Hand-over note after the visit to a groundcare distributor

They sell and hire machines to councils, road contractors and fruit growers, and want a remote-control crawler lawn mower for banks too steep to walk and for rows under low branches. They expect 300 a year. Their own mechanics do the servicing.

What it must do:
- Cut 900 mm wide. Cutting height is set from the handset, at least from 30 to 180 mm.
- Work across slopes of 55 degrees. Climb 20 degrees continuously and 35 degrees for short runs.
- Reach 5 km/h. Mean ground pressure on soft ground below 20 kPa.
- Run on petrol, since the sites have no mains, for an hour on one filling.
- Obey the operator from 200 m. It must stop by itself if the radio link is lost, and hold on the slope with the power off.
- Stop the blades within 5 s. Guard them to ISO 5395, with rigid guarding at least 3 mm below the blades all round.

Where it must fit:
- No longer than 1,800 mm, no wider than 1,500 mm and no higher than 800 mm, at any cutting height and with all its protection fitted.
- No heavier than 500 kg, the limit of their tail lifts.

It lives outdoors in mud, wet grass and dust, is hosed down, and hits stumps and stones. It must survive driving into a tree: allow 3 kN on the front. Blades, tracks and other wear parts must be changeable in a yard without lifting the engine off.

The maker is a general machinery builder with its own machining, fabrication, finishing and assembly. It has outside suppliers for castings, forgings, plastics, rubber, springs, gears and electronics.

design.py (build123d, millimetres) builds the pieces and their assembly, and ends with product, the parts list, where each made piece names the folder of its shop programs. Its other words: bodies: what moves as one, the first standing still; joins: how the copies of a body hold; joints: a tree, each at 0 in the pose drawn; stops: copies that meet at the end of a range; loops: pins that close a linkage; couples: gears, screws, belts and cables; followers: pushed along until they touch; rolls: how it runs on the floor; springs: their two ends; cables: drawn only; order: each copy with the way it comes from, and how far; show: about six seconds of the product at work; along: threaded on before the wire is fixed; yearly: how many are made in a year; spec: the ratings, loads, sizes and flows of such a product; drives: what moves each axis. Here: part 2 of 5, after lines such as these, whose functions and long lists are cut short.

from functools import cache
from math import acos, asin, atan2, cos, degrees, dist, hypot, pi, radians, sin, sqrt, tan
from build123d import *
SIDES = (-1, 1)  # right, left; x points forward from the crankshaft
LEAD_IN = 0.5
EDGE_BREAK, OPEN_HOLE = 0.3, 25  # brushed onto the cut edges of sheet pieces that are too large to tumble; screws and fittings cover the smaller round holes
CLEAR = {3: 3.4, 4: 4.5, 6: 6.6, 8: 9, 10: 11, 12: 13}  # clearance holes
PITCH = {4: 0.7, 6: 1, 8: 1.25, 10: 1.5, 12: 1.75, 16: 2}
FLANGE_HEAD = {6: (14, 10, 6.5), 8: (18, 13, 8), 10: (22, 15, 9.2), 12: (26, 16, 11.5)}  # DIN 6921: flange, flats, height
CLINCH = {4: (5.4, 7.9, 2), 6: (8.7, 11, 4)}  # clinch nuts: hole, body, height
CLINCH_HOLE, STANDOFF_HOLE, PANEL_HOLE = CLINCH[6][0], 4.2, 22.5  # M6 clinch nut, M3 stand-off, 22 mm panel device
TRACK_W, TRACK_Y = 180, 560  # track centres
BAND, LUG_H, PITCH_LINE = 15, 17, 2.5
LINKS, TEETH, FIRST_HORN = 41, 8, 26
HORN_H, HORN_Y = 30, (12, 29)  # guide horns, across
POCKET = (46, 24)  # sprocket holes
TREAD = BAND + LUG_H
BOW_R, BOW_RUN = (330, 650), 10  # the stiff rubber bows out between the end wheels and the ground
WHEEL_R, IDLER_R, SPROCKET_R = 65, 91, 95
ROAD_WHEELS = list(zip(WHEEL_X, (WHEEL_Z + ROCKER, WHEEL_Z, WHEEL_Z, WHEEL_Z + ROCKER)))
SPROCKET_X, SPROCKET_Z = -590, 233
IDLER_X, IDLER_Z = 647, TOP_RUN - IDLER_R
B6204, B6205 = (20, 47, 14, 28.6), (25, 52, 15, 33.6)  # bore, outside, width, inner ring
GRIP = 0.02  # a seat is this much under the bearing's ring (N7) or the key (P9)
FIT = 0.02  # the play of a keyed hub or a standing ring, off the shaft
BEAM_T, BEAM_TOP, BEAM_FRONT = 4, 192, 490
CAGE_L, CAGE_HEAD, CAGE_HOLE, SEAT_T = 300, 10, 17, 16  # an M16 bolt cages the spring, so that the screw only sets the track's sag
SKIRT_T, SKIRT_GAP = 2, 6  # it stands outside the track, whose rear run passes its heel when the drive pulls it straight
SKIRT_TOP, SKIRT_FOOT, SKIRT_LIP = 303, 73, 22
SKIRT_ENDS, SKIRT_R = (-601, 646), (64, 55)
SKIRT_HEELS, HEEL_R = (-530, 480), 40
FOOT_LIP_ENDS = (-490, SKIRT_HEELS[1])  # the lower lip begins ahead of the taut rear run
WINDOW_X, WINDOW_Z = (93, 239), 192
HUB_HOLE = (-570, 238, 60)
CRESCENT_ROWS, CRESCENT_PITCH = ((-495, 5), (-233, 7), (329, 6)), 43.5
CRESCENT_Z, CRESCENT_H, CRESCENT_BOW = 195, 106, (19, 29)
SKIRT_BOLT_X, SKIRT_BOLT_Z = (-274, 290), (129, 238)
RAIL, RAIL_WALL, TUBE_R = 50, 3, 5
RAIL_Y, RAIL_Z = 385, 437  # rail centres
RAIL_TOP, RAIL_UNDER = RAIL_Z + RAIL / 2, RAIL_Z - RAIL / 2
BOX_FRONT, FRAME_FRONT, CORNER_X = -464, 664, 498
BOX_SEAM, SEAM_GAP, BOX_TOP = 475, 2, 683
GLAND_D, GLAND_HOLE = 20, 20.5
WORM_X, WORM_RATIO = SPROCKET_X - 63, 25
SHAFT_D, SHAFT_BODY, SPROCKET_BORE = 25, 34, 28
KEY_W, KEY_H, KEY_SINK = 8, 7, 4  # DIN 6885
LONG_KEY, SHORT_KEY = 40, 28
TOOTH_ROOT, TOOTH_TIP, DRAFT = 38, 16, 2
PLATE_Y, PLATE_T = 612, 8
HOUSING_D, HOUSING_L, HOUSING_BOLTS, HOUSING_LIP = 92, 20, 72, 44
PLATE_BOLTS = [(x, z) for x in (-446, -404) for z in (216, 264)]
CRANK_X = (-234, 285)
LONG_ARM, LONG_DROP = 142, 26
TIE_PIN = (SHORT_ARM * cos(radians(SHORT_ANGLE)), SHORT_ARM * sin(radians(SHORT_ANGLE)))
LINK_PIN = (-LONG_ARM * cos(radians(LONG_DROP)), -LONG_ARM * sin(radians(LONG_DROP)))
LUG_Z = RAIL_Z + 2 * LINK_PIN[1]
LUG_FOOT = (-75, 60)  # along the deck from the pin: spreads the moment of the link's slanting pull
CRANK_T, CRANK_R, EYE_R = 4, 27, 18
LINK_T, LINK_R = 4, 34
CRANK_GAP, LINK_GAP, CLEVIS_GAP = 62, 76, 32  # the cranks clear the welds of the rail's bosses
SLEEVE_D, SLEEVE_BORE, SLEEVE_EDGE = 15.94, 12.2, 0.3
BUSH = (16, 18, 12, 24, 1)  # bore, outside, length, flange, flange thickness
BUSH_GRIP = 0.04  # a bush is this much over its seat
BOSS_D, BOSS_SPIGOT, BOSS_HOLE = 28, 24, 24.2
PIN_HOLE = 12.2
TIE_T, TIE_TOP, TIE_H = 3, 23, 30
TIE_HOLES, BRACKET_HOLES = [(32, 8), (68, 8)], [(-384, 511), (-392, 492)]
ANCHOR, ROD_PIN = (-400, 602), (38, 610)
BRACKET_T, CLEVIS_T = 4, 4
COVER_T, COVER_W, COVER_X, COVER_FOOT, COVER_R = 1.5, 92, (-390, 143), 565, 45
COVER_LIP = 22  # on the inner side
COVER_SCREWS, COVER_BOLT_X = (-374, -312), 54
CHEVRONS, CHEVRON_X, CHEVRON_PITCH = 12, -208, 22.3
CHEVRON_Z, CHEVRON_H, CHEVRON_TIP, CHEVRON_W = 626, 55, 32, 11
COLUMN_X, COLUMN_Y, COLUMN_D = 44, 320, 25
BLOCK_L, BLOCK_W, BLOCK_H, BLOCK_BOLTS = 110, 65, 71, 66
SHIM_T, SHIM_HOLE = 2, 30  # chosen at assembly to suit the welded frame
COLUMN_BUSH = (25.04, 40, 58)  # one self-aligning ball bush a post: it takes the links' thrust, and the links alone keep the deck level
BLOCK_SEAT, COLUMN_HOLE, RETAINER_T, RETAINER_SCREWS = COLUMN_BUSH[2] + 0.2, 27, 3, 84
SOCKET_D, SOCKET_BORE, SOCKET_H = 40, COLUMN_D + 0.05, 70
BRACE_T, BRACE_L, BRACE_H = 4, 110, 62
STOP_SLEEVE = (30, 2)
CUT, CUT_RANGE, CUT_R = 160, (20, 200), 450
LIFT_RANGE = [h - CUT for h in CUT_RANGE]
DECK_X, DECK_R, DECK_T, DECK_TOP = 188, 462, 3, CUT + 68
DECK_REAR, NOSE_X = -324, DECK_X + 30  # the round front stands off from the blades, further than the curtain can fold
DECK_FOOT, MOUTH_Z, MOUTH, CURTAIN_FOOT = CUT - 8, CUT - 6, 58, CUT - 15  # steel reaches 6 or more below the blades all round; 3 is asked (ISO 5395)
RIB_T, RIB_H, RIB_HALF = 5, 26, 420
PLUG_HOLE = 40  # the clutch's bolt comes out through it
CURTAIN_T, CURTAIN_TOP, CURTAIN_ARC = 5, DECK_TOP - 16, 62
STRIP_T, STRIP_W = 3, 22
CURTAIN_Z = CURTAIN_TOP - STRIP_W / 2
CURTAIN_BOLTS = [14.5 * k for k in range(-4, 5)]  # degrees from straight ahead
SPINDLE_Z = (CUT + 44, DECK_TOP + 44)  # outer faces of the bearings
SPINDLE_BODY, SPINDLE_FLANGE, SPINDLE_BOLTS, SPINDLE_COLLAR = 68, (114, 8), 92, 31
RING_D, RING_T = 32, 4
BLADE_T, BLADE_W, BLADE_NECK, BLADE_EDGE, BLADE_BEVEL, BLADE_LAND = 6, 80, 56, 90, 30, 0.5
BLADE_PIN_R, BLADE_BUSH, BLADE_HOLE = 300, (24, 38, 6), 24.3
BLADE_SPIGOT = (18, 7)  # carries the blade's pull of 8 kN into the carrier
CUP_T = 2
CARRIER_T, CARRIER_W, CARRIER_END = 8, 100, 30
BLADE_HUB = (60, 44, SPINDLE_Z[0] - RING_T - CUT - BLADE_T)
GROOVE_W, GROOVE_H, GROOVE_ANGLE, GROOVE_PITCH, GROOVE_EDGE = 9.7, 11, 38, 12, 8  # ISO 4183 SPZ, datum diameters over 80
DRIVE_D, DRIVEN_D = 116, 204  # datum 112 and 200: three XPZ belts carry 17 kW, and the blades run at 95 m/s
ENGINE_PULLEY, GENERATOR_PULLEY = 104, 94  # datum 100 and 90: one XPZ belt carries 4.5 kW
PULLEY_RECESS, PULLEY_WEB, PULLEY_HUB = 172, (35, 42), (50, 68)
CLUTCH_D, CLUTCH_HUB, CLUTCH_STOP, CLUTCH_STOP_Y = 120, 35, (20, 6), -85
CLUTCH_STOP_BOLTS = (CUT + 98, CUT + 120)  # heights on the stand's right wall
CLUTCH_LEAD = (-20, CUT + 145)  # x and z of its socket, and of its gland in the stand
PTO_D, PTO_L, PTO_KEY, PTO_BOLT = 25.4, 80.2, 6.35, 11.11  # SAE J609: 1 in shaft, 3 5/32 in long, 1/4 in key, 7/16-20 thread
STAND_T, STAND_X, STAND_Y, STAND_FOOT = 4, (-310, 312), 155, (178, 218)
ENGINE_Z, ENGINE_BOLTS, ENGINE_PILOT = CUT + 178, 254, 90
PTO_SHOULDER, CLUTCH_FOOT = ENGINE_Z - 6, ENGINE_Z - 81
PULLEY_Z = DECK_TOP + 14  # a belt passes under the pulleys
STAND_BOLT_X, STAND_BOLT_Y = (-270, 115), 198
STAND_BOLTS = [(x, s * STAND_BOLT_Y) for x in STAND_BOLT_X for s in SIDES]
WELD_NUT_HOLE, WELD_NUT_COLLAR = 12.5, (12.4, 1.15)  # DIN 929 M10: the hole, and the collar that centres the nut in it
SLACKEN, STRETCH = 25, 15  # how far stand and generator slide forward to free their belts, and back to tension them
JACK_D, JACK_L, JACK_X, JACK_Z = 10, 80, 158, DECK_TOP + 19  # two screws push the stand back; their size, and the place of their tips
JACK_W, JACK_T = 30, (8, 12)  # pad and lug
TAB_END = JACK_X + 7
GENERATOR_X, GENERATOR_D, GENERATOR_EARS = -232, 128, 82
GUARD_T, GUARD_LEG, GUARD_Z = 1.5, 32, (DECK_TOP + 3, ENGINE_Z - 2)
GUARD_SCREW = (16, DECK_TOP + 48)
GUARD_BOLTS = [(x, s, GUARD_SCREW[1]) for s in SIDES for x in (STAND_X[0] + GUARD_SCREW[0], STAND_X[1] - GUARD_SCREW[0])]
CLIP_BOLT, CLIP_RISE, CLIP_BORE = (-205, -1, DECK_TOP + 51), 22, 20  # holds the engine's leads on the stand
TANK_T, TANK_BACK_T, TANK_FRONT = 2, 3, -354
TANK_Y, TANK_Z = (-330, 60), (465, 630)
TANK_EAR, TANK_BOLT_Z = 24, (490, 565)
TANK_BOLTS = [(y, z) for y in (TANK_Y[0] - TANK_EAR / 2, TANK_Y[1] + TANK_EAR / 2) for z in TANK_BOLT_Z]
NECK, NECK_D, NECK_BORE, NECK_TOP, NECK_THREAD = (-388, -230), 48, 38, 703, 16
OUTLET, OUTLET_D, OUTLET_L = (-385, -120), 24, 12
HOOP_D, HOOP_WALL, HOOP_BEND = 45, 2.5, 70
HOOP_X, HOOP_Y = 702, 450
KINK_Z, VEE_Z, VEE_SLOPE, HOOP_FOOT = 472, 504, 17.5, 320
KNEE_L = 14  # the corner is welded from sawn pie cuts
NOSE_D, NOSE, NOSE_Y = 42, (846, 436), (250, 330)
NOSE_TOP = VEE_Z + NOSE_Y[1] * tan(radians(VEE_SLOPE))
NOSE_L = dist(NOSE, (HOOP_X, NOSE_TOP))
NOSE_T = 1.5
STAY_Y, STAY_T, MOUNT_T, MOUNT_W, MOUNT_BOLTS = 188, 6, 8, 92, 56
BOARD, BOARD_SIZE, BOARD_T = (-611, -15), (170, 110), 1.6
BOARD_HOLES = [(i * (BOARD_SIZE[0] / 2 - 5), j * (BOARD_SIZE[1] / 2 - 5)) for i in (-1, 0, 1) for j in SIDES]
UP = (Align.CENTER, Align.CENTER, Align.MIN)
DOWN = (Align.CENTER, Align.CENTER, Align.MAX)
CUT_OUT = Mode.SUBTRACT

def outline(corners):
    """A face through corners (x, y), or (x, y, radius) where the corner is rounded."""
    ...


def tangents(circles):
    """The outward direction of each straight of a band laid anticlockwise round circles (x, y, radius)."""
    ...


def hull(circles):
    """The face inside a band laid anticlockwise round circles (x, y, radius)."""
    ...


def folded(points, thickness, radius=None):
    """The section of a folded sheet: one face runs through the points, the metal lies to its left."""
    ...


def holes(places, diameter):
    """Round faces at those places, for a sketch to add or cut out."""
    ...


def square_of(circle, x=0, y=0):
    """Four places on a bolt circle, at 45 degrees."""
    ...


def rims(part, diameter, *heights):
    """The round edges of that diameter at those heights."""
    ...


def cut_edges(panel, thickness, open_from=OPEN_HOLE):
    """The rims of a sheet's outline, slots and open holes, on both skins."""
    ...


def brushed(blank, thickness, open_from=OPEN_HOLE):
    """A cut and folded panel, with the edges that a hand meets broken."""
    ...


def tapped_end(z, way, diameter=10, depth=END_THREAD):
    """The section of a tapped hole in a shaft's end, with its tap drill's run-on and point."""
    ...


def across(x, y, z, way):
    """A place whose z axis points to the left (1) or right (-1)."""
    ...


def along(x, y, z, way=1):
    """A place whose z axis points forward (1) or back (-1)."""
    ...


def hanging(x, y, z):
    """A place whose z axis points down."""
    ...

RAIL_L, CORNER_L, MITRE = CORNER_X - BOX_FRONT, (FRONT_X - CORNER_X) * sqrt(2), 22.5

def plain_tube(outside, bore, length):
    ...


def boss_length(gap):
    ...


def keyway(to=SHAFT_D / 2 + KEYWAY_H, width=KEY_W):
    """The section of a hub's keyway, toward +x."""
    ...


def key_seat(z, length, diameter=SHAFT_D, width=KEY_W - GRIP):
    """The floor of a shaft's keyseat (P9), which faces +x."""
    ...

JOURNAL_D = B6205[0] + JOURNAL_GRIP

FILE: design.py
def make_bearing_housing():
    """z = 0 is the face that lies on the bearing plate."""
    with BuildPart() as housing:
        with BuildSketch(Plane.XZ):
            add(outline([(B6205[1] / 2, 0), (HOUSING_D / 2, 0), (HOUSING_D / 2, -HOUSING_L), (HOUSING_LIP / 2, -HOUSING_L),
                         (HOUSING_LIP / 2, -B6205[2]), (B6205[1] / 2, -B6205[2])]))
        revolve(axis=Axis.Z)
        chamfer(rims(housing, B6205[1], 0) + rims(housing, HOUSING_D, 0, -HOUSING_L), LEAD_IN)
        with Locations(square_of(HOUSING_BOLTS)):
            Hole(4)
    return housing.part


def make_bearing_plate():
    rear, front, foot, top, half = SPROCKET_X - 54, PLATE_BOLTS[-1][0] + 18, BEAM_TOP + 5, PLATE_BOLTS[-1][1] + 21, 52
    with BuildPart() as plate:
        with BuildSketch(Plane.XZ):
            add(outline([(rear, SPROCKET_Z - half, 45), (SPROCKET_X + 50, SPROCKET_Z - half, 40), (BOX_FRONT - 20, foot, 40), (front, foot, 8), (front, top, 8), (rear, top, 45)]))
            add(holes([(SPROCKET_X, SPROCKET_Z)], HOUSING_LIP), mode=CUT_OUT)
            add(holes(square_of(HOUSING_BOLTS, SPROCKET_X, SPROCKET_Z), CLEAR[8] + 1), mode=CUT_OUT)
            add(holes(PLATE_BOLTS, CLEAR[10] + 1), mode=CUT_OUT)
        extrude(amount=PLATE_T / 2, both=True)
    return plate.part


def crescent():
    """One slot of the skirt, its tips on x = 0."""
    top, foot = Vector(0, CRESCENT_H / 2), Vector(0, -CRESCENT_H / 2)
    slot = Face(Wire([Edge.make_three_point_arc(foot, (CRESCENT_BOW[1], 0), top), Edge.make_three_point_arc(top, (CRESCENT_BOW[0], 0), foot)]))
    return slot.fillet_2d(1, slot.vertices())


def right_skirt_blank():
    """y = 0 is the inner face. The top and bottom edges are folded inward."""
    top, foot, lip = SKIRT_TOP + 5, SKIRT_FOOT - 4, SKIRT_LIP
    section = [(lip * sin(radians(60)) - SKIRT_T, top + lip * cos(radians(60))), (-SKIRT_T, top), (-SKIRT_T, foot), (10 - SKIRT_T, foot - 10)]
    with BuildPart() as skirt:
        with BuildSketch(Plane.YZ):
            add(folded(section, SKIRT_T))
        extrude(amount=IDLER_X + IDLER_R, both=True)
        with BuildSketch(Plane.XZ):
            tail, nose = [(x, SKIRT_TOP - radius, radius) for x, radius in zip(SKIRT_ENDS, SKIRT_R)]
            add(hull([tail, (SKIRT_HEELS[0], SKIRT_FOOT + HEEL_R, HEEL_R), (SKIRT_HEELS[1], SKIRT_FOOT, 0), nose]))
            for (rear, front), z in ((SKIRT_ENDS, SKIRT_TOP), (FOOT_LIP_ENDS, SKIRT_FOOT)):
                with Locations(((rear + front) / 2, z)):
                    Rectangle(front - rear, 2 * lip)
            add(outline([(WINDOW_X[0], WINDOW_Z, 10), (WINDOW_X[1], WINDOW_Z, 10), (WINDOW_X[1], top + lip), (WINDOW_X[0], top + lip)]), mode=CUT_OUT)
            add(holes([HUB_HOLE[:2]], HUB_HOLE[2]), mode=CUT_OUT)
            add(holes([(x, z) for x in SKIRT_BOLT_X for z in SKIRT_BOLT_Z], CLEAR[8] + 1), mode=CUT_OUT)
            with Locations([(x + k * CRESCENT_PITCH, CRESCENT_Z) for x, count in CRESCENT_ROWS for k in range(count)]):
                add(crescent(), mode=CUT_OUT)
        extrude(amount=2 * lip, both=True, mode=Mode.INTERSECT)
    return skirt.part


def make_right_skirt():
    return brushed(right_skirt_blank(), SKIRT_T)


def left_skirt_blank():
    with BuildPart() as skirt:
        add(right_skirt_blank())
        mirror(about=Plane.XZ, mode=Mode.REPLACE)
    return skirt.part


def make_left_skirt():
    return brushed(left_skirt_blank(), SKIRT_T)


# ================================================================ Lift
def make_crank_plate():
    with BuildPart() as plate:
        with BuildSketch(Plane.XZ):
            add(hull([(0, 0, CRANK_R), (*TIE_PIN, EYE_R), (*LINK_PIN, EYE_R)]))
            Circle(PIN_HOLE / 2, mode=CUT_OUT)
            add(holes([TIE_PIN, LINK_PIN], BOSS_HOLE), mode=CUT_OUT)
        extrude(amount=CRANK_T / 2, both=True)
    return plate.part


def make_link_plate():
    """From the crank's pin at the origin to the deck's pin on +x."""
    with BuildPart() as plate:
        with BuildSketch(Plane.XZ):
            add(hull([(0, 0, EYE_R), (LONG_ARM, 0, LINK_R)]))
            add(holes([(0, 0), (LONG_ARM, 0)], PIN_HOLE), mode=CUT_OUT)
        extrude(amount=LINK_T / 2, both=True)
    return plate.part


def make_crank_boss():
    end = boss_length(LINK_GAP) / 2
    half = [(BOSS_D / 2, CRANK_GAP / 2), (BOSS_SPIGOT / 2, CRANK_GAP / 2), (BOSS_SPIGOT / 2, end), (BUSH[1] / 2, end)]
    with BuildPart() as boss:
        with BuildSketch(Plane.XZ):
            add(outline(half + [(r, -z) for r, z in half[::-1]]))
        revolve(axis=Axis.Z)
        chamfer(rims(boss, BOSS_SPIGOT, -end, end) + rims(boss, BUSH[1], -end, end), LEAD_IN)
    return boss.part


def make_lug_boss():
    return make_crank_boss()


def sleeve(length):
    """A bolt clamps it between two plates, and bushes run on it."""
    with BuildPart() as part:
        add(plain_tube(SLEEVE_D, SLEEVE_BORE, length))
        chamfer(rims(part, SLEEVE_D, 0, length), SLEEVE_EDGE)
    return part.part


def make_crank_sleeve():
    return sleeve(CRANK_GAP)


def make_link_sleeve():
    return sleeve(LINK_GAP)


def make_anchor_sleeve():
    return sleeve(RAIL)


def make_clevis_sleeve():
    return sleeve(CLEVIS_GAP)


def tie_bar_blank():
    """A channel with an ear at each crank pin; the rear pin is at the origin."""
    half, span, under, ear = LINK_GAP / 2 + TIE_T, CRANK_X[1] - CRANK_X[0], TIE_TOP - TIE_H, EYE_R - 1
    with BuildPart() as bar:
        with BuildSketch(Plane.YZ.offset(-EYE_R)):
            add(folded([(half, -EYE_R), (half, TIE_TOP), (-half, TIE_TOP), (-half, -EYE_R)], TIE_T))
        extrude(amount=span + 2 * EYE_R)
        with BuildSketch(Plane.XZ):
            add(outline([(-ear, TIE_TOP + 1), (-ear, -ear, ear), (12, -ear, 16), (22, under, 8), (span - 22, under, 8), (span - 12, -ear, 16),
                         (span + ear, -ear, ear), (span + ear, TIE_TOP + 1)]))
            add(holes([(0, 0), (span, 0)], PIN_HOLE) + holes(TIE_HOLES, 4), mode=CUT_OUT)
        extrude(amount=LINK_GAP, both=True, mode=Mode.INTERSECT)
    return bar.part


def make_tie_bar():
    return brushed(tie_bar_blank(), TIE_T)


def make_clevis_plate():
    foot = RAIL_Z + TIE_PIN[1] + TIE_TOP - ROD_PIN[1]
    with BuildPart() as plate:
        with BuildSketch(Plane.XZ):
            add(hull([(-55, foot, 0), (45, foot, 0), (0, 0, EYE_R)]))
            Circle(PIN_HOLE / 2, mode=CUT_OUT)
        extrude(amount=CLEVIS_T / 2, both=True)
    return plate.part


def right_lift_cover_blank():
    half, rise = COVER_W / 2, CHEVRON_H / 2
    chevron = outline([(0, -rise), (CHEVRON_W, -rise), (CHEVRON_W + CHEVRON_TIP, 0), (CHEVRON_W, rise), (0, rise), (CHEVRON_TIP, 0)])
    with BuildPart() as cover:
        with BuildSketch(Plane.YZ.offset(COVER_X[0])):
            add(folded([(half, BOX_TOP - COVER_LIP), (half, BOX_TOP), (-half, BOX_TOP), (-half, COVER_FOOT)], COVER_T))
        extrude(amount=COVER_X[1] - COVER_X[0])
        with BuildSketch(Plane.XZ):
            add(outline([(COVER_X[0], COVER_FOOT, COVER_R), (COVER_X[1], COVER_FOOT, COVER_R), (COVER_X[1], BOX_TOP + 1), (COVER_X[0], BOX_TOP + 1)]))
            with Locations([(CHEVRON_X + k * CHEVRON_PITCH, CHEVRON_Z) for k in range(CHEVRONS)]):
                add(chevron, mode=CUT_OUT)
            add(holes([(-344, 641)], 4), mode=CUT_OUT)
        extrude(amount=COVER_W, both=True, mode=Mode.INTERSECT)
        with BuildSketch(Plane.XY.offset(BOX_TOP)):
            add(holes([(x, 0) for x in (*COVER_SCREWS, COVER_BOLT_X)], CLEAR[6]))
        extrude(amount=-COVER_T, mode=CUT_OUT)
    return cover.part


def make_right_lift_cover():
    return brushed(right_lift_cover_blank(), COVER_T)


def left_lift_cover_blank():
    with BuildPart() as cover:
        add(right_lift_cover_blank())
        mirror(about=Plane.XZ, mode=Mode.REPLACE)
    return cover.part


def make_left_lift_cover():
    return brushed(left_lift_cover_blank(), COVER_T)


BLOCK_FACE, BLOCK_THREAD = RAIL_Y - RAIL / 2 - SHIM_T - COLUMN_Y, 34
COLUMN_TOP = RAIL_TOP - LIFT_RANGE[0]
BLOCK_FOOT, RETAINER_THREAD = RAIL_TOP - BLOCK_H, 13
STOP_SLEEVE_L = BLOCK_FOOT - RETAINER_T - LIFT_RANGE[1] - DECK_TOP - SOCKET_H


def make_guide_block():
    """The post's bore is on z, the top at z = 0; the +y face is bolted to the rail."""
    with BuildPart() as block:
        with BuildSketch(), Locations((0, BLOCK_FACE - BLOCK_W / 2)):
            Rectangle(BLOCK_L, BLOCK_W)
        extrude(amount=-BLOCK_H)
        with Locations(hanging(0, 0, -BLOCK_H)):
            CounterBoreHole(COLUMN_HOLE / 2, COLUMN_BUSH[1] / 2, BLOCK_SEAT)
        chamfer(rims(block, COLUMN_BUSH[1], -BLOCK_H), LEAD_IN)
        with Locations([(k * RETAINER_SCREWS / 2, 0, -BLOCK_H) for k in SIDES]):
            Cylinder(3, RETAINER_THREAD, align=UP, mode=CUT_OUT)
            Cylinder((6 - PITCH[6]) / 2, RETAINER_THREAD + 4, align=UP, mode=CUT_OUT)
        with Locations([across(k * BLOCK_BOLTS / 2, BLOCK_FACE, -RAIL / 2, 1) for k in SIDES]):
            Cylinder(6, BLOCK_THREAD, align=DOWN, mode=CUT_OUT)
            Cylinder((12 - PITCH[12]) / 2, BLOCK_THREAD + 6, align=DOWN, mode=CUT_OUT)
    return block.part


def make_guide_retainer():
    """Keeps the ball bush in its block, and is the lift's upper stop."""
    with BuildPart() as retainer:
        with BuildSketch():
            RectangleRounded(BLOCK_L, 2 * (BLOCK_W - BLOCK_FACE), 3)
            Circle(COLUMN_HOLE / 2, mode=CUT_OUT)
            add(holes([(k * RETAINER_SCREWS / 2, 0) for k in SIDES], CLEAR[6]), mode=CUT_OUT)
        extrude(amount=-RETAINER_T)
    return retainer.part


def make_guide_shim():
    """Its holes clear the welds of the rail's crush tubes."""
    with BuildPart() as shim:
        with BuildSketch(Plane.XZ):
            RectangleRounded(BLOCK_L, RAIL, 3)
            add(holes([(k * BLOCK_BOLTS / 2, 0) for k in SIDES], SHIM_HOLE), mode=CUT_OUT)
        extrude(amount=SHIM_T / 2, both=True)
    return shim.part


def make_guide_post():
    length = COLUMN_TOP - DECK_TOP
    with BuildPart() as post:
        with BuildSketch(Plane.XZ):
            Rectangle(COLUMN_D / 2, length, align=Align.MIN)
            add([tapped_end(0, 1), tapped_end(length, -1)], mode=CUT_OUT)
        revolve(axis=Axis.Z)
        chamfer(rims(post, COLUMN_D, 0, length), 1)
    return post.part


def make_post_socket():
    with BuildPart() as socket:
        add(plain_tube(SOCKET_D, SOCKET_BORE, SOCKET_H))
        chamfer(rims(socket, SOCKET_BORE, SOCKET_H) + rims(socket, SOCKET_D, SOCKET_H), LEAD_IN)
    return socket.part


def make_socket_brace():
    """Stands ahead of, behind and outboard of each socket, and spreads the post's moment along the deck and out to its wall."""
    with BuildPart() as brace:
        with BuildSketch(Plane.XZ):
            add(outline([(0, 0), (BRACE_L, 0), (BRACE_L, 8, 4), (8, BRACE_H, 4), (0, BRACE_H)]))
        extrude(amount=BRACE_T / 2, both=True)
    return brace.part


def make_stop_sleeve():
    return plain_tube(STOP_SLEEVE[0], STOP_SLEEVE[0] - 2 * STOP_SLEEVE[1], STOP_SLEEVE_L)


# ================================================================ Deck; wall and curtain have the round front's axis on z
def deck_top_blank():
    with BuildPart() as top:
        with BuildSketch(Plane.XZ):
            add(folded([(NOSE_X + DECK_R, DECK_TOP), (DECK_REAR, DECK_TOP), (DECK_REAR, DECK_FOOT)], DECK_T))
        extrude(amount=DECK_R, both=True)
        with BuildSketch(Plane.XY.offset(DECK_FOOT)):
            with Locations((NOSE_X, 0)):
                Circle(DECK_R)
                Rectangle(NOSE_X - DECK_REAR, 2 * DECK_R, align=(Align.MAX, Align.CENTER))
            add(holes([(DECK_X, 0)], SPINDLE_BODY + 0.4) + holes(square_of(SPINDLE_BOLTS, DECK_X), CLEAR[8]), mode=CUT_OUT)
            Circle(PLUG_HOLE / 2, mode=CUT_OUT)
            add(holes(STAND_BOLTS, WELD_NUT_HOLE) + holes([(COLUMN_X, s * COLUMN_Y) for s in SIDES], CLEAR[10]), mode=CUT_OUT)
        extrude(amount=DECK_TOP, mode=Mode.INTERSECT)
    return top.part


def make_deck_top():
    """The edges of its inner skin, where the wall is welded on, stay square."""
    with BuildPart() as top:
        add(deck_top_blank())
        outer = lambda p: p.Z > DECK_TOP - 0.01 or p.Z < DECK_FOOT + 0.01 or p.X < DECK_REAR + 0.01
        chamfer([edge for edge in cut_edges(top.part, DECK_T) if outer(edge @ 0) and outer(edge @ 1)], EDGE_BREAK)
    return top.part


def sector(inner, outer, half_angle):
    """Part of a ring, about +x."""
    on = lambda r, k: Vector(r * cos(radians(k * half_angle)), r * sin(radians(k * half_angle)))
    arcs = [Edge.make_three_point_arc(on(r, -1), on(r, 0), on(r, 1)) for r in (inner, outer)]
    return Face(Wire([arcs[1], Edge.make_line(on(outer, 1), on(inner, 1)), arcs[0], Edge.make_line(on(inner, -1), on(outer, -1))]))


def curtain_places(radius):
    return [Rot(0, 0, angle) * along(radius, 0, CURTAIN_Z) for angle in CURTAIN_BOLTS]


WALL_LEG = NOSE_X - DECK_REAR - 2 * DECK_T - 0.5


def deck_wall_blank():
    """Rolled round the front, where its lower edge is raised to let the grass in."""
    with BuildPart() as wall:
        with BuildSketch(Plane.XY.offset(DECK_FOOT)):
            add(sector(DECK_R - DECK_T, DECK_R, 90))
            with Locations([(-WALL_LEG / 2, s * (DECK_R - DECK_T / 2)) for s in SIDES]):
                Rectangle(WALL_LEG, DECK_T)
        extrude(amount=DECK_TOP - DECK_T - DECK_FOOT)
        with BuildSketch(Plane.XY.offset(DECK_FOOT)):
            add(sector(DECK_R - 10, DECK_R + 10, MOUTH))
        extrude(amount=MOUTH_Z - DECK_FOOT, mode=CUT_OUT)
        with Locations(curtain_places(DECK_R)):
            Cylinder(CLEAR[6] / 2, 4 * DECK_T, mode=CUT_OUT)
    return wall.part


def make_deck_wall():
    return brushed(deck_wall_blank(), DECK_T)


def deck_rib_blank():
    with BuildPart() as rib:
        with BuildSketch(Plane.YZ):
            add(outline([(-RIB_HALF, 0), (-RIB_HALF, -8), (60 - RIB_HALF, -RIB_H, 20), (RIB_HALF - 60, -RIB_H, 20), (RIB_HALF, -8), (RIB_HALF, 0)]))
        extrude(amount=RIB_T / 2, both=True)
    return rib.part


def make_deck_rib():
    return brushed(deck_rib_blank(), RIB_T)


def deck_stringer_blank():
    with BuildPart() as stringer:
        with BuildSketch(Plane.XZ):
            Rectangle(CRANK_X[1] - CRANK_X[0] - RIB_T, RIB_H, align=(Align.CENTER, Align.MAX))
        extrude(amount=RIB_T / 2, both=True)
    return stringer.part


def make_deck_stringer():
    return brushed(deck_stringer_blank(), RIB_T)


def make_deck_lug():
    foot = DECK_TOP - LUG_Z
    with BuildPart() as lug:
        with BuildSketch(Plane.XZ):
            add(hull([(x, foot, 0) for x in LUG_FOOT] + [(0, 0, 21)]))
            Circle(BOSS_HOLE / 2, mode=CUT_OUT)
        extrude(amount=CRANK_T / 2, both=True)
    return lug.part


def curved_strip(radius, thickness, foot):
    with BuildPart() as strip:
        with BuildSketch(Plane.XY.offset(foot)):
            add(sector(radius, radius + thickness, CURTAIN_ARC))
        extrude(amount=CURTAIN_TOP - foot)
        with Locations(curtain_places(radius)):
            Cylinder(CLEAR[6] / 2 + 0.5, 4 * thickness, mode=CUT_OUT)
    return strip.part


def make_front_curtain():
    return curved_strip(DECK_R, CURTAIN_T, CURTAIN_FOOT)


def make_curtain_strip():
    return brushed(curved_strip(DECK_R + CURTAIN_T, STRIP_T, CURTAIN_TOP - STRIP_W), STRIP_T)


def engine_stand_blank():
    """The crankshaft is on z. Slots in the feet tension the cutter's three belts, slots in the top the generator's one."""
    inner, under, travel, shift = STAND_Y - STAND_T, ENGINE_Z - STAND_T, SLACKEN + STRETCH, (SLACKEN - STRETCH) / 2
    narrow, wide = STAND_FOOT
    section = [(-wide, DECK_TOP), (-inner, DECK_TOP), (-inner, under), (inner, under), (inner, DECK_TOP), (wide, DECK_TOP)]
    rear, front = STAND_BOLT_X[0] + STRETCH + 20, STAND_BOLT_X[1] - SLACKEN - 20
    cut_backs = [[(rear, wide + 1), (rear, narrow, 10), (front, narrow, 10), (front, wide + 1)],
                 [(TAB_END, wide + 1), (TAB_END, narrow, 4), (STAND_X[1] + 1, narrow), (STAND_X[1] + 1, wide + 1)]]
    with BuildPart() as stand:
        with BuildSketch(Plane.YZ.offset(STAND_X[0])):
            add(folded(section, STAND_T))
        extrude(amount=STAND_X[1] - STAND_X[0])
        with BuildSketch(Plane.XY.offset(DECK_TOP)):
            Circle(ENGINE_PILOT / 2 + 0.2)
            add(holes(square_of(ENGINE_BOLTS), CLEAR[10]))
            add([outline([(x, s * y, *radius) for x, y, *radius in corners[::s]]) for corners in cut_backs for s in SIDES])
            with Locations([(x - shift, y) for x, y in STAND_BOLTS]):
                SlotCenterToCenter(travel, CLEAR[10])
            with Locations((GENERATOR_X + shift, 0)):
                SlotCenterToCenter(travel, GENERATOR_PULLEY + 5)
                with Locations([(0, s * GENERATOR_EARS) for s in SIDES]):
                    SlotCenterToCenter(travel, CLEAR[8])
        extrude(amount=ENGINE_Z - DECK_TOP, mode=CUT_OUT)
        with Locations([across(x, s * STAND_Y, z, s) for x, s, z in GUARD_BOLTS + [CLIP_BOLT]]):
            Cylinder(CLINCH_HOLE / 2, STAND_T, align=DOWN, mode=CUT_OUT)
        with Locations(across(CLUTCH_LEAD[0], STAND_Y, CLUTCH_LEAD[1], 1)):
            Cylinder(GLAND_HOLE / 2, STAND_T, align=DOWN, mode=CUT_OUT)
        with Locations([across(0, -STAND_Y, z, -1) for z in CLUTCH_STOP_BOLTS]):
            Cylinder(CLEAR[6] / 2 + 0.5, STAND_T, align=DOWN, mode=CUT_OUT)
    return stand.part


def make_engine_stand():
    return brushed(engine_stand_blank(), STAND_T)


def make_clutch_stop():
    """Its tongue stands in the slot of the clutch's arm, and takes the brake's torque. It unbolts from the stand's wall to let the generator's belt past."""
    width, thickness = CLUTCH_STOP
    wall, tongue, leg = STAND_T + thickness - STAND_Y, CLUTCH_STOP_Y + thickness / 2, FIELD_Z[1] - 18
    with BuildPart() as stop:
        with BuildSketch(Plane.YZ):
            add(folded([(wall, CLUTCH_STOP_BOLTS[0] - 10), (wall, leg), (tongue, leg), (tongue, FIELD_Z[1] + 6)], thickness))
        extrude(amount=width / 2, both=True)
        with Locations([across(0, STAND_T - STAND_Y, z, -1) for z in CLUTCH_STOP_BOLTS]):  # tapped M6
            Cylinder(3, thickness, align=DOWN, mode=CUT_OUT)
    return stop.part


def jack_plate(foot, thickness):
    """z = 0 is the jack screw's axis."""
    half = JACK_W / 2
    with BuildPart() as plate:
        with BuildSketch(Plane.YZ):
            add(outline([(-half, foot - JACK_Z), (half, foot - JACK_Z), (half, half, 5), (-half, half, 5)]))
        extrude(amount=thickness)
    return plate.part


def make_jack_pad():
    return jack_plate(DECK_TOP + STAND_T, JACK_T[0])


def make_jack_lug():
    with BuildPart() as lug:
        add(jack_plate(DECK_TOP, JACK_T[1]))
        with Locations(along(0, 0, 0)):
            Hole(JACK_D / 2)
    return lug.part


def belt_guard_blank():
    """Closes an end of the stand, which is at x = 0."""
    half, face = STAND_Y + GUARD_T, 2 * GUARD_T + 1
    with BuildPart() as guard:
        with BuildSketch(Plane.XY.offset(GUARD_Z[0])):
            add(folded([(-GUARD_LEG, -half), (face, -half), (face, half), (-GUARD_LEG, half)], GUARD_T))
        extrude(amount=GUARD_Z[1] - GUARD_Z[0])
        with Locations([(0, s * STAND_Y, DECK_TOP) for s in SIDES]):  # the legs clear the stand's feet
            Box(4 * GUARD_LEG, 4 * STAND_T, 3 * STAND_T, align=UP, mode=CUT_OUT)
        with BuildSketch(Plane.YZ), Locations((0, sum(GUARD_Z) / 2)), GridLocations(14, 1, 19, 1):
            SlotOverall(60, 6, rotation=90)
        extrude(amount=face, mode=CUT_OUT)
        with BuildSketch(Plane.XZ):
            add(holes([(-GUARD_SCREW[0], GUARD_SCREW[1])], CLEAR[6] + 1))
        extrude(amount=half, both=True, mode=CUT_OUT)
    return guard.part


def make_belt_guard():
    return brushed(belt_guard_blank(), GUARD_T)


def make_spindle_housing():
    """z = 0 is the face that lies on the deck."""
    low, high = [z - DECK_TOP for z in SPINDLE_Z]
    body, flange, seat, lip = SPINDLE_BODY / 2, SPINDLE_FLANGE[0] / 2, (B6205[1] - GRIP) / 2, HOUSING_LIP / 2
    with BuildPart() as housing:
        with BuildSketch(Plane.XZ):
            add(outline([(seat, low), (body, low), (body, 0), (flange, 0), (flange, SPINDLE_FLANGE[1]), (body, SPINDLE_FLANGE[1]), (body, high),
                         (seat, high), (seat, high - B6205[2]), (lip, high - B6205[2]), (lip, low + B6205[2]), (seat, low + B6205[2])]))
        revolve(axis=Axis.Z)
        chamfer(rims(housing, 2 * seat, low, high) + rims(housing, SPINDLE_BODY, low, high), LEAD_IN)
        with Locations(square_of(SPINDLE_BOLTS)):
            Hole(4)
    return housing.part


SPINDLE_FOOT, SPINDLE_HEAD = CUT + BLADE_T + 1, PULLEY_Z + PULLEY_HUB[1] - 1
SPINDLE_KEYS = (SPINDLE_FOOT + SHORT_KEY / 2 + 3, SPINDLE_HEAD - SHORT_KEY / 2 - 3)


def make_spindle():
    length, seat, journal, collar = SPINDLE_HEAD - SPINDLE_FOOT, (SHAFT_D - FIT) / 2, JOURNAL_D / 2, SPINDLE_COLLAR / 2
    low, high = [z - SPINDLE_FOOT for z in SPINDLE_Z]
    with BuildPart() as spindle:
        with BuildSketch(Plane.XZ):
            add(outline([(0, 0), (seat, 0), (seat, low - 2), (journal, low - 1), (journal, low + B6205[2]), (collar, low + B6205[2]), (collar, high - B6205[2]),
                         (journal, high - B6205[2]), (journal, high + 1), (seat, high + 2), (seat, length), (0, length)]))
            add([tapped_end(0, 1), tapped_end(length, -1)], mode=CUT_OUT)
        revolve(axis=Axis.Z)
        chamfer(rims(spindle, 2 * seat, 0, length), 1)
        for z in SPINDLE_KEYS:
            extrude(key_seat(z - SPINDLE_FOOT, SHORT_KEY), amount=KEY_H, dir=(1, 0, 0), mode=CUT_OUT)
    return spindle.part


def make_spindle_ring():
    return plain_tube(RING_D, SHAFT_D + 0.2, RING_T)


GROOVE_FLOOR = GROOVE_W - 2 * GROOVE_H * tan(radians(GROOVE_ANGLE / 2))
GROOVES = [GROOVE_EDGE + k * GROOVE_PITCH for k in range(3)]


def groove(diameter, z):
    """The section of one V-groove."""
    r = diameter / 2
    return outline([(r, z - GROOVE_W / 2), (r, z + GROOVE_W / 2), (r - GROOVE_H, z + GROOVE_FLOOR / 2), (r - GROOVE_H, z - GROOVE_FLOOR / 2)])


DRIVE_L, ENGINE_PULLEY_L = GROOVES[-1] + GROOVE_EDGE, 2 * GROOVE_EDGE
CLUTCH_TOP = PTO_SHOULDER - ENGINE_PULLEY_L
PTO_KEYWAY = PTO_D / 2 + 3


def make_engine_pulley():
    """Drives the generator; the clutch lies under it on the same key."""
    with BuildPart() as pulley:
        with BuildSketch(Plane.XZ):
            add(outline([(PTO_D / 2, 0), (ENGINE_PULLEY / 2, 0), (ENGINE_PULLEY / 2, ENGINE_PULLEY_L), (PTO_D / 2, ENGINE_PULLEY_L)]))
            add(groove(ENGINE_PULLEY, GROOVE_EDGE), mode=CUT_OUT)
        revolve(axis=Axis.Z)
        chamfer(rims(pulley, PTO_D, 0, ENGINE_PULLEY_L) + rims(pulley, ENGINE_PULLEY, 0, ENGINE_PULLEY_L), LEAD_IN)
        extrude(keyway(PTO_KEYWAY, PTO_KEY), amount=ENGINE_PULLEY_L, mode=CUT_OUT)
    return pulley.part


PULLEY_SEAT = SPINDLE_Z[1] + RING_T - PULLEY_Z

def pulley_casting(stock=0):
    """A dish over the spindle's housing, drafted both ways from the top of its web; rim and hub ends with their machining stock."""
    (under, top), hub, end, rim, slope = PULLEY_WEB, PULLEY_HUB[0] / 2, PULLEY_HUB[1], DRIVEN_D / 2 + stock, tan(radians(DRAFT))
    with BuildPart() as casting:
        with BuildSketch(Plane.XZ):
            add(outline([(0, PULLEY_SEAT - stock), (hub - stock, PULLEY_SEAT - stock), (hub + 1, under), (PULLEY_RECESS / 2 - under * slope, under, 4),
                         (PULLEY_RECESS / 2 + stock * slope, -stock), (rim, -stock), (rim + stock / 3, top), (hub + (end - top) * slope, top, 3),
                         (hub - stock * slope, end + stock), (0, end + stock)]))
        revolve(axis=Axis.Z)
    return casting.part


def make_spindle_pulley():
    with BuildPart() as pulley:
        add(pulley_casting())
        with BuildSketch(Plane.XZ):
            add([groove(DRIVEN_D, z) for z in GROOVES])
        revolve(axis=Axis.Z, mode=CUT_OUT)
        Hole(SHAFT_D / 2)
        chamfer(rims(pulley, SHAFT_D, PULLEY_SEAT, PULLEY_HUB[1]) + rims(pulley, DRIVEN_D, 0), LEAD_IN)
        extrude(keyway(), amount=PULLEY_HUB[1], mode=CUT_OUT)
    return pulley.part


def make_blade_hub():
    body, spigot, length = BLADE_HUB
    with BuildPart() as hub:
        with BuildSketch(Plane.XZ):
            add(outline([(SHAFT_D / 2, 0), (spigot / 2, 0), (spigot / 2, CARRIER_T), (body / 2, CARRIER_T), (body / 2, length), (SHAFT_D / 2, length)]))
        revolve(axis=Axis.Z)
        chamfer(rims(hub, SHAFT_D, 0, length) + rims(hub, spigot, 0) + rims(hub, body, length), LEAD_IN)
        extrude(keyway(), amount=length, mode=CUT_OUT)
    return hub.part


def blade_carrier_blank():
    with BuildPart() as carrier:
        with BuildSketch():
            for k in SIDES:
                add(hull([(0, 0, CARRIER_W / 2), (k * BLADE_PIN_R, 0, CARRIER_END)]))
            Circle(BLADE_HUB[1] / 2 + 0.15, mode=CUT_OUT)
            add(holes([(k * BLADE_PIN_R, 0) for k in SIDES], BLADE_SPIGOT[0]), mode=CUT_OUT)
        extrude(amount=CARRIER_T)
    return carrier.part


def make_blade_carrier():
    return brushed(blade_carrier_blank(), CARRIER_T)


BLADE_TIP = sqrt(CUT_R**2 - BLADE_W**2 / 4) - BLADE_PIN_R


def blade_blank():
    half, neck, start = BLADE_W / 2, BLADE_NECK / 2, BLADE_TIP - BLADE_EDGE
    with BuildPart() as blade:
        with BuildSketch():
            add(outline([(-neck, -neck, neck), (start - 20, -neck, 10), (start, -half), (BLADE_TIP, -half), (BLADE_TIP, half), (start, half), (start - 20, neck, 10), (-neck, neck, neck)]))
            Circle(BLADE_HOLE / 2, mode=CUT_OUT)
        extrude(amount=BLADE_T)
    return blade.part


def make_blade():
    """Swings on its pin at the origin; both long edges are ground."""
    half, run = BLADE_W / 2, (BLADE_T - BLADE_LAND) / tan(radians(BLADE_BEVEL))
    with BuildPart() as blade:
        add(blade_blank())
        with BuildSketch(Plane.YZ):
            add([outline([(k * half, BLADE_LAND), (k * half, BLADE_T), (k * (half - run), BLADE_T)]) for k in SIDES])
        extrude(amount=BLADE_TIP, mode=CUT_OUT)
    return blade.part


def make_blade_bush():
    """z = 0 is the shoulder that is clamped to the carrier. Countersunk for ISO 10642 M12."""
    shank, flange, thickness = BLADE_BUSH
    neck, bore, sink, spigot, top = -BLADE_T - CUP_T, CLEAR[12] / 2, 27 / 2, BLADE_SPIGOT[0] - 0.05, BLADE_SPIGOT[1]
    with BuildPart() as bush:
        with BuildSketch(Plane.XZ):
            add(outline([(bore, top), (spigot / 2, top), (spigot / 2, 0), (shank / 2, 0), (shank / 2, neck), (flange / 2, neck), (flange / 2, neck - thickness),
                         (sink, neck - thickness), (bore, neck - thickness + sink - bore)]))
        revolve(axis=Axis.Z)
        chamfer(rims(bush, spigot, top) + rims(bush, flange, neck - thickness), LEAD_IN)
    return bush.part


# ================================================================ Fuel tank
TANK_REAR = BOX_FRONT + TANK_BACK_T


def tank_shell_blank():
    with BuildPart() as shell:
        with BuildSketch(Plane.XZ.offset(-TANK_Y[1])):
            add(folded([(TANK_REAR, TANK_Z[0]), (TANK_FRONT, TANK_Z[0]), (TANK_FRONT, TANK_Z[1]), (TANK_REAR, TANK_Z[1])], TANK_T, 3))
        extrude(amount=TANK_Y[1] - TANK_Y[0])
        with Locations((*NECK, TANK_Z[1])):
            Cylinder(NECK_BORE / 2, TANK_T, align=DOWN, mode=CUT_OUT)
        with Locations((*OUTLET, TANK_Z[0])):
            Cylinder(6.5, TANK_T, align=UP, mode=CUT_OUT)
    return shell.part


def make_tank_shell():
    return brushed(tank_shell_blank(), TANK_T)


def make_tank_end():
    front, foot, top = TANK_FRONT - TANK_T, TANK_Z[0] + TANK_T, TANK_Z[1] - TANK_T
    with BuildPart() as end:
        with BuildSketch(Plane.XZ):
            add(outline([(TANK_REAR, foot), (front, foot, 3), (front, top, 3), (TANK_REAR, top)]))
        extrude(amount=TANK_T / 2, both=True)
    return end.part


def tank_back_blank():
    with BuildPart() as back:
        with BuildSketch(Plane.YZ):
            with Locations((sum(TANK_Y) / 2, sum(TANK_Z) / 2)):
                RectangleRounded(TANK_Y[1] - TANK_Y[0] + 2 * TANK_EAR, TANK_Z[1] - TANK_Z[0] + 4, 5)
            add(holes(TANK_BOLTS, CLEAR[6] + 1), mode=CUT_OUT)
        extrude(amount=TANK_BACK_T)
    return back.part


def make_tank_back():
    return brushed(tank_back_blank(), TANK_BACK_T)


NECK_L, NECK_RELIEF = NECK_TOP - TANK_Z[1], 5


def make_filler_neck():
    """M48 x 2 for the cap, with a relief under the thread."""
    relief = NECK_L - NECK_THREAD
    with BuildPart() as neck:
        add(plain_tube(NECK_D, NECK_BORE, NECK_L))
        with BuildSketch(Plane.XZ), Locations((NECK_D / 2, relief - NECK_RELIEF / 2)):
            Rectangle(3, NECK_RELIEF)
        revolve(axis=Axis.Z, mode=CUT_OUT)
        chamfer(rims(neck, NECK_D, NECK_L), 1.5)
    return neck.part


def make_outlet_boss():
    """Tapped M12 x 1.5 for the fuel tap."""
    with BuildPart() as boss:
        add(plain_tube(OUTLET_D, 12, OUTLET_L))
        chamfer(rims(boss, OUTLET_D, OUTLET_L), LEAD_IN)
    return boss.part


# ================================================================ Bumper; the hoops lie in x = 0
def bent_tube(points, diameter):
    with BuildPart() as tube:
        with BuildLine() as path:
            FilletPolyline(points, radius=HOOP_BEND)
        with BuildSketch(Plane(points[0], z_dir=Vector(points[1]) - Vector(points[0]))):
            Circle(diameter / 2)
            Circle(diameter / 2 - HOOP_WALL, mode=CUT_OUT)
        sweep(path=path.wire())
    return tube.part


VEE_RISE = tan(radians(VEE_SLOPE))
UPPER_PATH = [(0, -HOOP_Y, KINK_Z + KNEE_L), (0, -HOOP_Y, VEE_Z + HOOP_Y * VEE_RISE), (0, 0, VEE_Z), (0, HOOP_Y, VEE_Z + HOOP_Y * VEE_RISE), (0, HOOP_Y, KINK_Z + KNEE_L)]
HOOP_HEEL, SHORT = HOOP_Y - (KINK_Z - HOOP_FOOT), KNEE_L / sqrt(2)
LOWER_PATH = [(0, SHORT - HOOP_Y, KINK_Z - SHORT), (0, -HOOP_HEEL, HOOP_FOOT), (0, HOOP_HEEL, HOOP_FOOT), (0, HOOP_Y - SHORT, KINK_Z - SHORT)]
KNEES = [Plane((HOOP_X, s * HOOP_Y, KINK_Z), x_dir=out, z_dir=way).location for s in SIDES for out, way in (((0, s, 0), (0, 0, 1)), ((0, s, -1), (0, -s, -1)))]


def make_upper_hoop():
    return bent_tube(UPPER_PATH, HOOP_D)


def make_lower_hoop():
    return bent_tube(LOWER_PATH, HOOP_D)


def make_hoop_knee():
    """Two of these pie cuts make the sharp corner between the hoops; their welds are dressed flush."""
    slant = HOOP_D * tan(radians(MITRE))
    with BuildPart() as knee:
        with Locations((0, 0, -slant)):
            add(plain_tube(HOOP_D, HOOP_D - 2 * HOOP_WALL, KNEE_L + slant))
        with BuildSketch(Plane.XZ):
            add(outline([(-HOOP_D, slant), (-HOOP_D, -2 * slant), (HOOP_D, -2 * slant), (HOOP_D, -slant)]))
        extrude(amount=HOOP_D, both=True, mode=CUT_OUT)
    return knee.part


# The nose's plane: x runs up its slope from the front tube's centre line, z points out of the machine.
NOSE_PLANE = Plane((NOSE[0], 0, NOSE[1]), x_dir=(HOOP_X - NOSE[0], 0, NOSE_TOP - NOSE[1]), z_dir=(NOSE_TOP - NOSE[1], 0, NOSE[0] - HOOP_X))
NOSE_SHORT = 12  # of the hoop's middle, so that the cope has blunt tips
NOSE_END = (NOSE_L - NOSE_SHORT, NOSE_Y[1] - (NOSE_Y[1] - NOSE_Y[0]) * NOSE_SHORT / NOSE_L)
NOSE_PATH = [(NOSE_END[0], -NOSE_END[1], 0), (0, -NOSE_Y[0], 0), (0, NOSE_Y[0], 0), (*NOSE_END, 0)]
NOSE_COPES = [Plane(NOSE_PLANE.to_local_coords(Vector(HOOP_X, s * NOSE_Y[1], NOSE_TOP)),
                    z_dir=NOSE_PLANE.to_local_coords(NOSE_PLANE.origin + Vector(0, s, VEE_RISE))) for s in SIDES]


def make_nose_tube():
    with BuildPart() as tube:
        add(bent_tube(NOSE_PATH, NOSE_D))
        with Locations(NOSE_COPES):  # coped to the upper hoop
            Cylinder(HOOP_D / 2, 2 * HOOP_D, mode=CUT_OUT)
    return tube.part


def wing_corner(y, lift):
    """Where the underside of the nose plate meets the plane that lies that far over the upper hoop's centre line."""
    z, out = VEE_Z + abs(y) * VEE_RISE + lift / cos(radians(VEE_SLOPE)), NOSE_PLANE.z_dir
    return Vector(NOSE[0] + (NOSE_D / 2 - (z - NOSE[1]) * out.Z) / out.X, y, z)


WING_Y = 300


def nose_plate_blank():
    notch, peak = [NOSE_PLANE.to_local_coords(wing_corner(y, HOOP_D / 2 + NOSE_T)).X for y in (0, WING_Y)]
    side = peak - 30
    half = [(peak, WING_Y), (side, NOSE_Y[0] + (NOSE_Y[1] - NOSE_Y[0]) * side / NOSE_L + 3, 10), (-3, NOSE_Y[0] + 3, HOOP_BEND)]
    with BuildPart() as plate:
        with BuildSketch():
            add(outline([(notch, 0)] + half + [(c[0], -c[1], *c[2:]) for c in half[::-1]]))
        extrude(amount=NOSE_T)
    return plate.part


def make_nose_plate():
    return brushed(nose_plate_blank(), NOSE_T)


def wing_plane(side):
    """The middle plane of a wing, which lies on one limb of the upper hoop."""
    lift = (HOOP_D + NOSE_T) / 2 / cos(radians(VEE_SLOPE))
    return Plane((HOOP_X, 0, VEE_Z + lift), x_dir=(1, 0, 0), z_dir=Vector(1, 0, 0).cross(Vector(0, side, VEE_RISE)))


def nose_wing_blank():
    """Closes the gap between the hoop and the top edge of the nose plate."""
    root, tip = [wing_plane(1).to_local_coords(wing_corner(y, HOOP_D / 2 + NOSE_T)) for y in (0, WING_Y)]
    inner = 0.5
    with BuildPart() as wing:
        with BuildSketch():
            add(outline([(-3, 28), (16, inner), (root.X - 0.2, inner), (tip.X, tip.Y), (-3, tip.Y)]))
        extrude(amount=NOSE_T / 2, both=True)
    return wing.part


def make_nose_wing():
    return brushed(nose_wing_blank(), NOSE_T)


def make_bumper_stay():
    """Two bars to the nose, a leg to the lower hoop, and a diagonal between them."""
    face, leg, bar = FRAME_FRONT + MOUNT_T, FRAME_FRONT - 16, RAIL_UNDER + 1
    with BuildPart() as stay:
        with BuildSketch(Plane.XZ):
            add(outline([(face, RAIL_TOP + 5, 3), (NOSE[0] - 16, RAIL_TOP + 5, 8), NOSE, (NOSE[0] - 8, bar), (HOOP_X + 20, HOOP_FOOT + 8), (HOOP_X - 30, HOOP_FOOT + 4, 8),
                         (leg, HOOP_FOOT + 28, 10), (leg, bar - 4, 3), (face, bar - 4)]))
            add(outline([(face + 10, bar + 19, 4), (NOSE[0] - 42, bar + 19, 4), (NOSE[0] - 42, RAIL_TOP - 7, 4), (face + 10, RAIL_TOP - 7, 4)]), mode=CUT_OUT)
            add(outline([(face + 10, bar, 4), (face + 10, HOOP_FOOT + 34, 4), (HOOP_X + 14, HOOP_FOOT + 34, 4), (NOSE[0] - 48, bar, 3)]), mode=CUT_OUT)
            add(holes([NOSE], NOSE_D + 0.1) + holes([(HOOP_X, HOOP_FOOT)], HOOP_D + 0.1), mode=CUT_OUT)
        extrude(amount=STAY_T / 2, both=True)
    return stay.part


def make_bumper_mount():
    with BuildPart() as mount:
        with BuildSketch(Plane.YZ):
            RectangleRounded(MOUNT_W, RAIL, 6)
            add(holes([(k * MOUNT_BOLTS / 2, 0) for k in SIDES], CLEAR[12] + 1), mode=CUT_OUT)
        extrude(amount=MOUNT_T)
    return mount.part


def make_control_board():
    with BuildPart() as board:
        with BuildSketch():
            Rectangle(*BOARD_SIZE)
            add(holes(BOARD_HOLES, 3.2), mode=CUT_OUT)
        extrude(amount=BOARD_T)
    return board.part


# ================================================================ Bought parts
def hexagon(flats):
    return outline([(flats / sqrt(3) * cos(k * pi / 3), flats / sqrt(3) * sin(k * pi / 3)) for k in range(6)])


def shank(diameter, length):
    """The section of a screw's shank, with its chamfered tip."""
    return outline([(0, 0), (0, -length), (diameter / 2 - 0.6, -length), (diameter / 2, 0.6 - length), (diameter / 2, 0)])


def flanged_hexagon(size, height):
    flange, flats, _ = FLANGE_HEAD[size]
    with BuildPart() as head:
        Cylinder(flange / 2, size / 6, align=UP)
        extrude(hexagon(flats), amount=height)
    return head.part


@cache
def flange_bolt(size, length, diameter=None):
    """DIN 6921."""
    with BuildPart() as bolt:
        add(flanged_hexagon(size, FLANGE_HEAD[size][2]))
        revolve(Plane.XZ * shank(diameter or size, length), axis=Axis.Z)
    return bolt.part


@cache
def flange_nut(size):
    """DIN 6927, prevailing torque."""
    with BuildPart() as nut:
        add(flanged_hexagon(size, size))
        Hole(size / 2)
    return nut.part


@cache
def socket_screw(size, length, head, height, crown, key):
    """A round head that narrows to its crown, with a hexagon socket."""
    with BuildPart() as screw:
        with BuildSketch(Plane.XZ):
            with BuildLine():
                Polyline((crown / 2, height), (0, height), (0, 0), (head / 2, 0), (head / 2, height * (0.15 if head > 2 * crown else 0.9)))
                RadiusArc((head / 2, height * (0.15 if head > 2 * crown else 0.9)), (crown / 2, height), -0.6 * head)
            make_face()
            add(shank(size, length))
        revolve(axis=Axis.Z)
        extrude(Pos(0, 0, height) * hexagon(key), amount=-0.6 * height, mode=CUT_OUT)
    return screw.part


def button_screw(size, length):
    """ISO 7380."""
    return socket_screw(size, length, *{3: (5.7, 1.65, 2.6, 2), 4: (7.6, 2.2, 3.2, 2.5), 6: (10.5, 3.3, 4.8, 4), 10: (17.5, 5.5, 7.4, 6)}[size])


def motor_screw():
    """ISO 4762 M8x25."""
    return socket_screw(8, 25, 13, 8, 11.6, 6)


def blade_screw():
    """ISO 10642 M12x40."""
    with BuildPart() as screw:
        with BuildSketch(Plane.XZ):
            add([shank(12, 40), outline([(0, 0), (0, -7.44), (6, -7.44), (13.44, 0)])])
        revolve(axis=Axis.Z)
        extrude(hexagon(8), amount=-4.3, mode=CUT_OUT)
    return screw.part


def hexagon_screw(size, length):
    """ISO 4017."""
    flats, height = {10: (16, 6.4), 16: (24, CAGE_HEAD)}[size]
    with BuildPart() as screw:
        extrude(hexagon(flats), amount=height)
        revolve(Plane.XZ * shank(size, length), axis=Axis.Z)
    return screw.part


def plain_nut(size, flats, height):
    with BuildPart() as nut:
        extrude(hexagon(flats), amount=height)
        Hole(size / 2)
    return nut.part


def weld_nut():
    with BuildPart() as nut:
        add(plain_nut(10, 17, 8))
        Cylinder(WELD_NUT_COLLAR[0] / 2, WELD_NUT_COLLAR[1], align=DOWN)
        Hole(10 / 2)
    return nut.part


def clinch_nut(size):
    hole, body, height = CLINCH[size]
    with BuildPart() as nut:
        Cylinder(body / 2, height, align=UP)
        Cylinder(hole / 2, 0.9, align=DOWN)
        Hole(size / 2)
    return nut.part


def inner_ring(bearing):
    return plain_tube(bearing[3], bearing[0], bearing[2])


def outer_ring(bearing):
    return plain_tube(bearing[1], bearing[3] + 0.6, bearing[2])


def flanged_bush(bore, outside, length, flange, thickness):
    """z = 0 is the back of the flange."""
    with BuildPart() as bush:
        Cylinder(flange / 2, thickness, align=UP)
        Cylinder((outside + BUSH_GRIP) / 2, length - thickness, align=DOWN)
        Hole(bore / 2)
    return bush.part


def parallel_key(length):
    with BuildPart() as key:
        extrude(key_seat(0, length, 2 * KEY_SINK, KEY_W), amount=KEY_H, dir=(1, 0, 0))
    return key.part


def cup_spring():
    with BuildPart() as spring:
        with BuildSketch(Plane.XZ):
            add(outline([(12.7, 0), (25, CUP_T - 1.25), (25, CUP_T), (12.7, 1.25)]))
        revolve(axis=Axis.Z)
    return spring.part


def bowed(before, after, radius):
    """Two wheels (x, z, radius), and between them the arc in which the track bows out."""
    gap, (a, b) = dist(before[:2], after[:2]), [hypot(radius - wheel[2], BOW_RUN) for wheel in (before, after)]
    angle = atan2(after[1] - before[1], after[0] - before[0]) + acos((a**2 + gap**2 - b**2) / (2 * a * gap))
    return [before, (before[0] + a * cos(angle), before[1] + a * sin(angle), radius), after]


ON_GROUND = [(x, z, WHEEL_R) for x, z in ROAD_WHEELS]
TRACK_WHEELS = bowed((SPROCKET_X, SPROCKET_Z, SPROCKET_R), ON_GROUND[0], BOW_R[0]) + ON_GROUND[1:3] + bowed(ON_GROUND[3], (IDLER_X, IDLER_Z, IDLER_R), BOW_R[1])
TRACK_TURNS = tangents(TRACK_WHEELS)
TRACK_ARCS = [(TRACK_TURNS[k] - TRACK_TURNS[k - 1]) % (2 * pi) * (wheel[2] + PITCH_LINE) for k, wheel in enumerate(TRACK_WHEELS)]
TRACK_RUNS = [sqrt(dist(a[:2], b[:2]) ** 2 - (a[2] - b[2]) ** 2) for a, b in zip(TRACK_WHEELS, TRACK_WHEELS[1:] + TRACK_WHEELS[:1])]
TRACK_PITCH = (sum(TRACK_ARCS) + sum(TRACK_RUNS)) / LINKS
TOOTH_ANGLE = degrees(TRACK_TURNS[-1] + (FIRST_HORN + TRACK_PITCH / 2) / (SPROCKET_R + PITCH_LINE))


def on_track(run):
    """The plane on the track's inner face, that far along its pitch line from the top of the sprocket: x along, z outward."""
    run %= LINKS * TRACK_PITCH
    for k, (x, z, radius) in enumerate(TRACK_WHEELS):
        if run <= TRACK_ARCS[k] + TRACK_RUNS[k]:
            angle = TRACK_TURNS[k - 1] + min(run, TRACK_ARCS[k]) / (radius + PITCH_LINE)
            out, way = Vector(cos(angle), 0, sin(angle)), Vector(-sin(angle), 0, cos(angle))
            return Plane(Vector(x, 0, z) + out * radius + way * max(run - TRACK_ARCS[k], 0), x_dir=way, z_dir=out)
        run -= TRACK_ARCS[k] + TRACK_RUNS[k]


def tread_lug(run, side):
    """A slanted bar from the middle of the track to its edge."""
    sections = []
    for y, lead, height in ((5, -30, TREAD), (TRACK_W / 2 - 12, 0, TREAD), (TRACK_W / 2 - 0.5, 3, BAND + 7)):
        corners = ((-27, BAND - 5), (27, BAND - 5), (13, height), (-13, height))
        sections.append(Wire.make_polygon([on_track(run + lead + d).from_local_coords((0, 0, h)) + Vector(0, side * y, 0) for d, h in corners]))
    return Solid.make_loft(sections, ruled=True)


def rubber_track():
    with BuildPart() as track:
        with BuildSketch(Plane.XZ):
            add(hull([(x, z, radius + BAND) for x, z, radius in TRACK_WHEELS]))
            add(hull(TRACK_WHEELS), mode=CUT_OUT)
        extrude(amount=TRACK_W / 2, both=True)
        cores = [FIRST_HORN + k * TRACK_PITCH for k in range(LINKS)]
        horn = Plane.XZ * outline([(-16, 4), (-7, -HORN_H), (7, -HORN_H), (16, 4)])
        width = HORN_Y[1] - HORN_Y[0]
        add([on_track(run) * Pos(0, y) * Solid.extrude(horn, (0, width, 0)) for run in cores for y in (HORN_Y[0], -HORN_Y[1])])
        add([tread_lug(run + (side + 1) * TRACK_PITCH / 4, side) for run in cores for side in SIDES])
        with Locations([on_track(run + TRACK_PITCH / 2) for run in cores]):
            Box(POCKET[0], POCKET[1] - 1, 2 * BAND + 1, mode=CUT_OUT)
    return track.part


def v_belt(small, large):
    """XPZ, in the groove at z = 0; small and large are pulleys (x, outside diameter)."""
    loop = lambda z, out: Pos(0, 0, z) * hull([(x, 0, diameter / 2 + out) for x, diameter in (small, large)])
    half = lambda out: GROOVE_W / 2 + out * tan(radians(GROOVE_ANGLE / 2))
    with BuildPart() as belt:
        extrude(loop(0, 1), amount=GROOVE_W / 2, both=True)
        loft([loop(k * half(out), out) for k, out in ((-1, 0), (-1, -7), (1, -7), (1, 0))], ruled=True, mode=CUT_OUT)
    return belt.part


FIELD_Z = (CLUTCH_TOP - 19, CLUTCH_TOP - 2)


def clutch_rotor():
    """The crankshaft's bolt lies inside the pulley."""
    bore, hub, disc, rim, face, edge = PTO_D / 2, CLUTCH_HUB / 2, CLUTCH_D / 2, DRIVE_D / 2, FIELD_Z[0] - 0.2, PULLEY_Z + DRIVE_L
    with BuildPart() as rotor:
        with BuildSketch(Plane.XZ):
            add(outline([(bore, CLUTCH_FOOT), (36, CLUTCH_FOOT), (36, PULLEY_Z), (rim, PULLEY_Z), (rim, edge + 1), (disc, edge + 1), (disc, face), (hub, face),
                         (hub, FIELD_Z[1] + 0.2), (hub + 5, FIELD_Z[1] + 0.2), (hub + 5, CLUTCH_TOP), (bore, CLUTCH_TOP)]))
            add([groove(DRIVE_D, PULLEY_Z + z) for z in GROOVES], mode=CUT_OUT)
        revolve(axis=Axis.Z)
        extrude(keyway(PTO_KEYWAY, PTO_KEY), amount=CLUTCH_TOP, mode=CUT_OUT)
    return rotor.part


def clutch_field():
    """The coil and brake shell, with the slotted torque arm and the socket."""
    with BuildPart() as field:
        with BuildSketch(Plane.XY.offset(FIELD_Z[0])):
            Circle(CLUTCH_D / 2)
        extrude(amount=FIELD_Z[1] - FIELD_Z[0])
        with BuildSketch(Plane.XY.offset(FIELD_Z[1])), Locations((0, CLUTCH_STOP_Y)):
            RectangleRounded(44, 2 * (-CLUTCH_STOP_Y - CLUTCH_D / 2 + 6), 6)
            Rectangle(CLUTCH_STOP[0] + 0.4, CLUTCH_STOP[1] + 3, mode=CUT_OUT)
        extrude(amount=-4)
        with Locations((CLUTCH_LEAD[0], CLUTCH_D / 2, CLUTCH_LEAD[1])):
            Box(16, 32, 12)
        with Locations((0, 0, FIELD_Z[1])):
            Hole(CLUTCH_HUB / 2 + 0.05)
    return field.part


WORM = WORM_X - SPROCKET_X
SLEEVE_R, WORM_WHEEL_R, WORM_R = 20, 50, 12.5
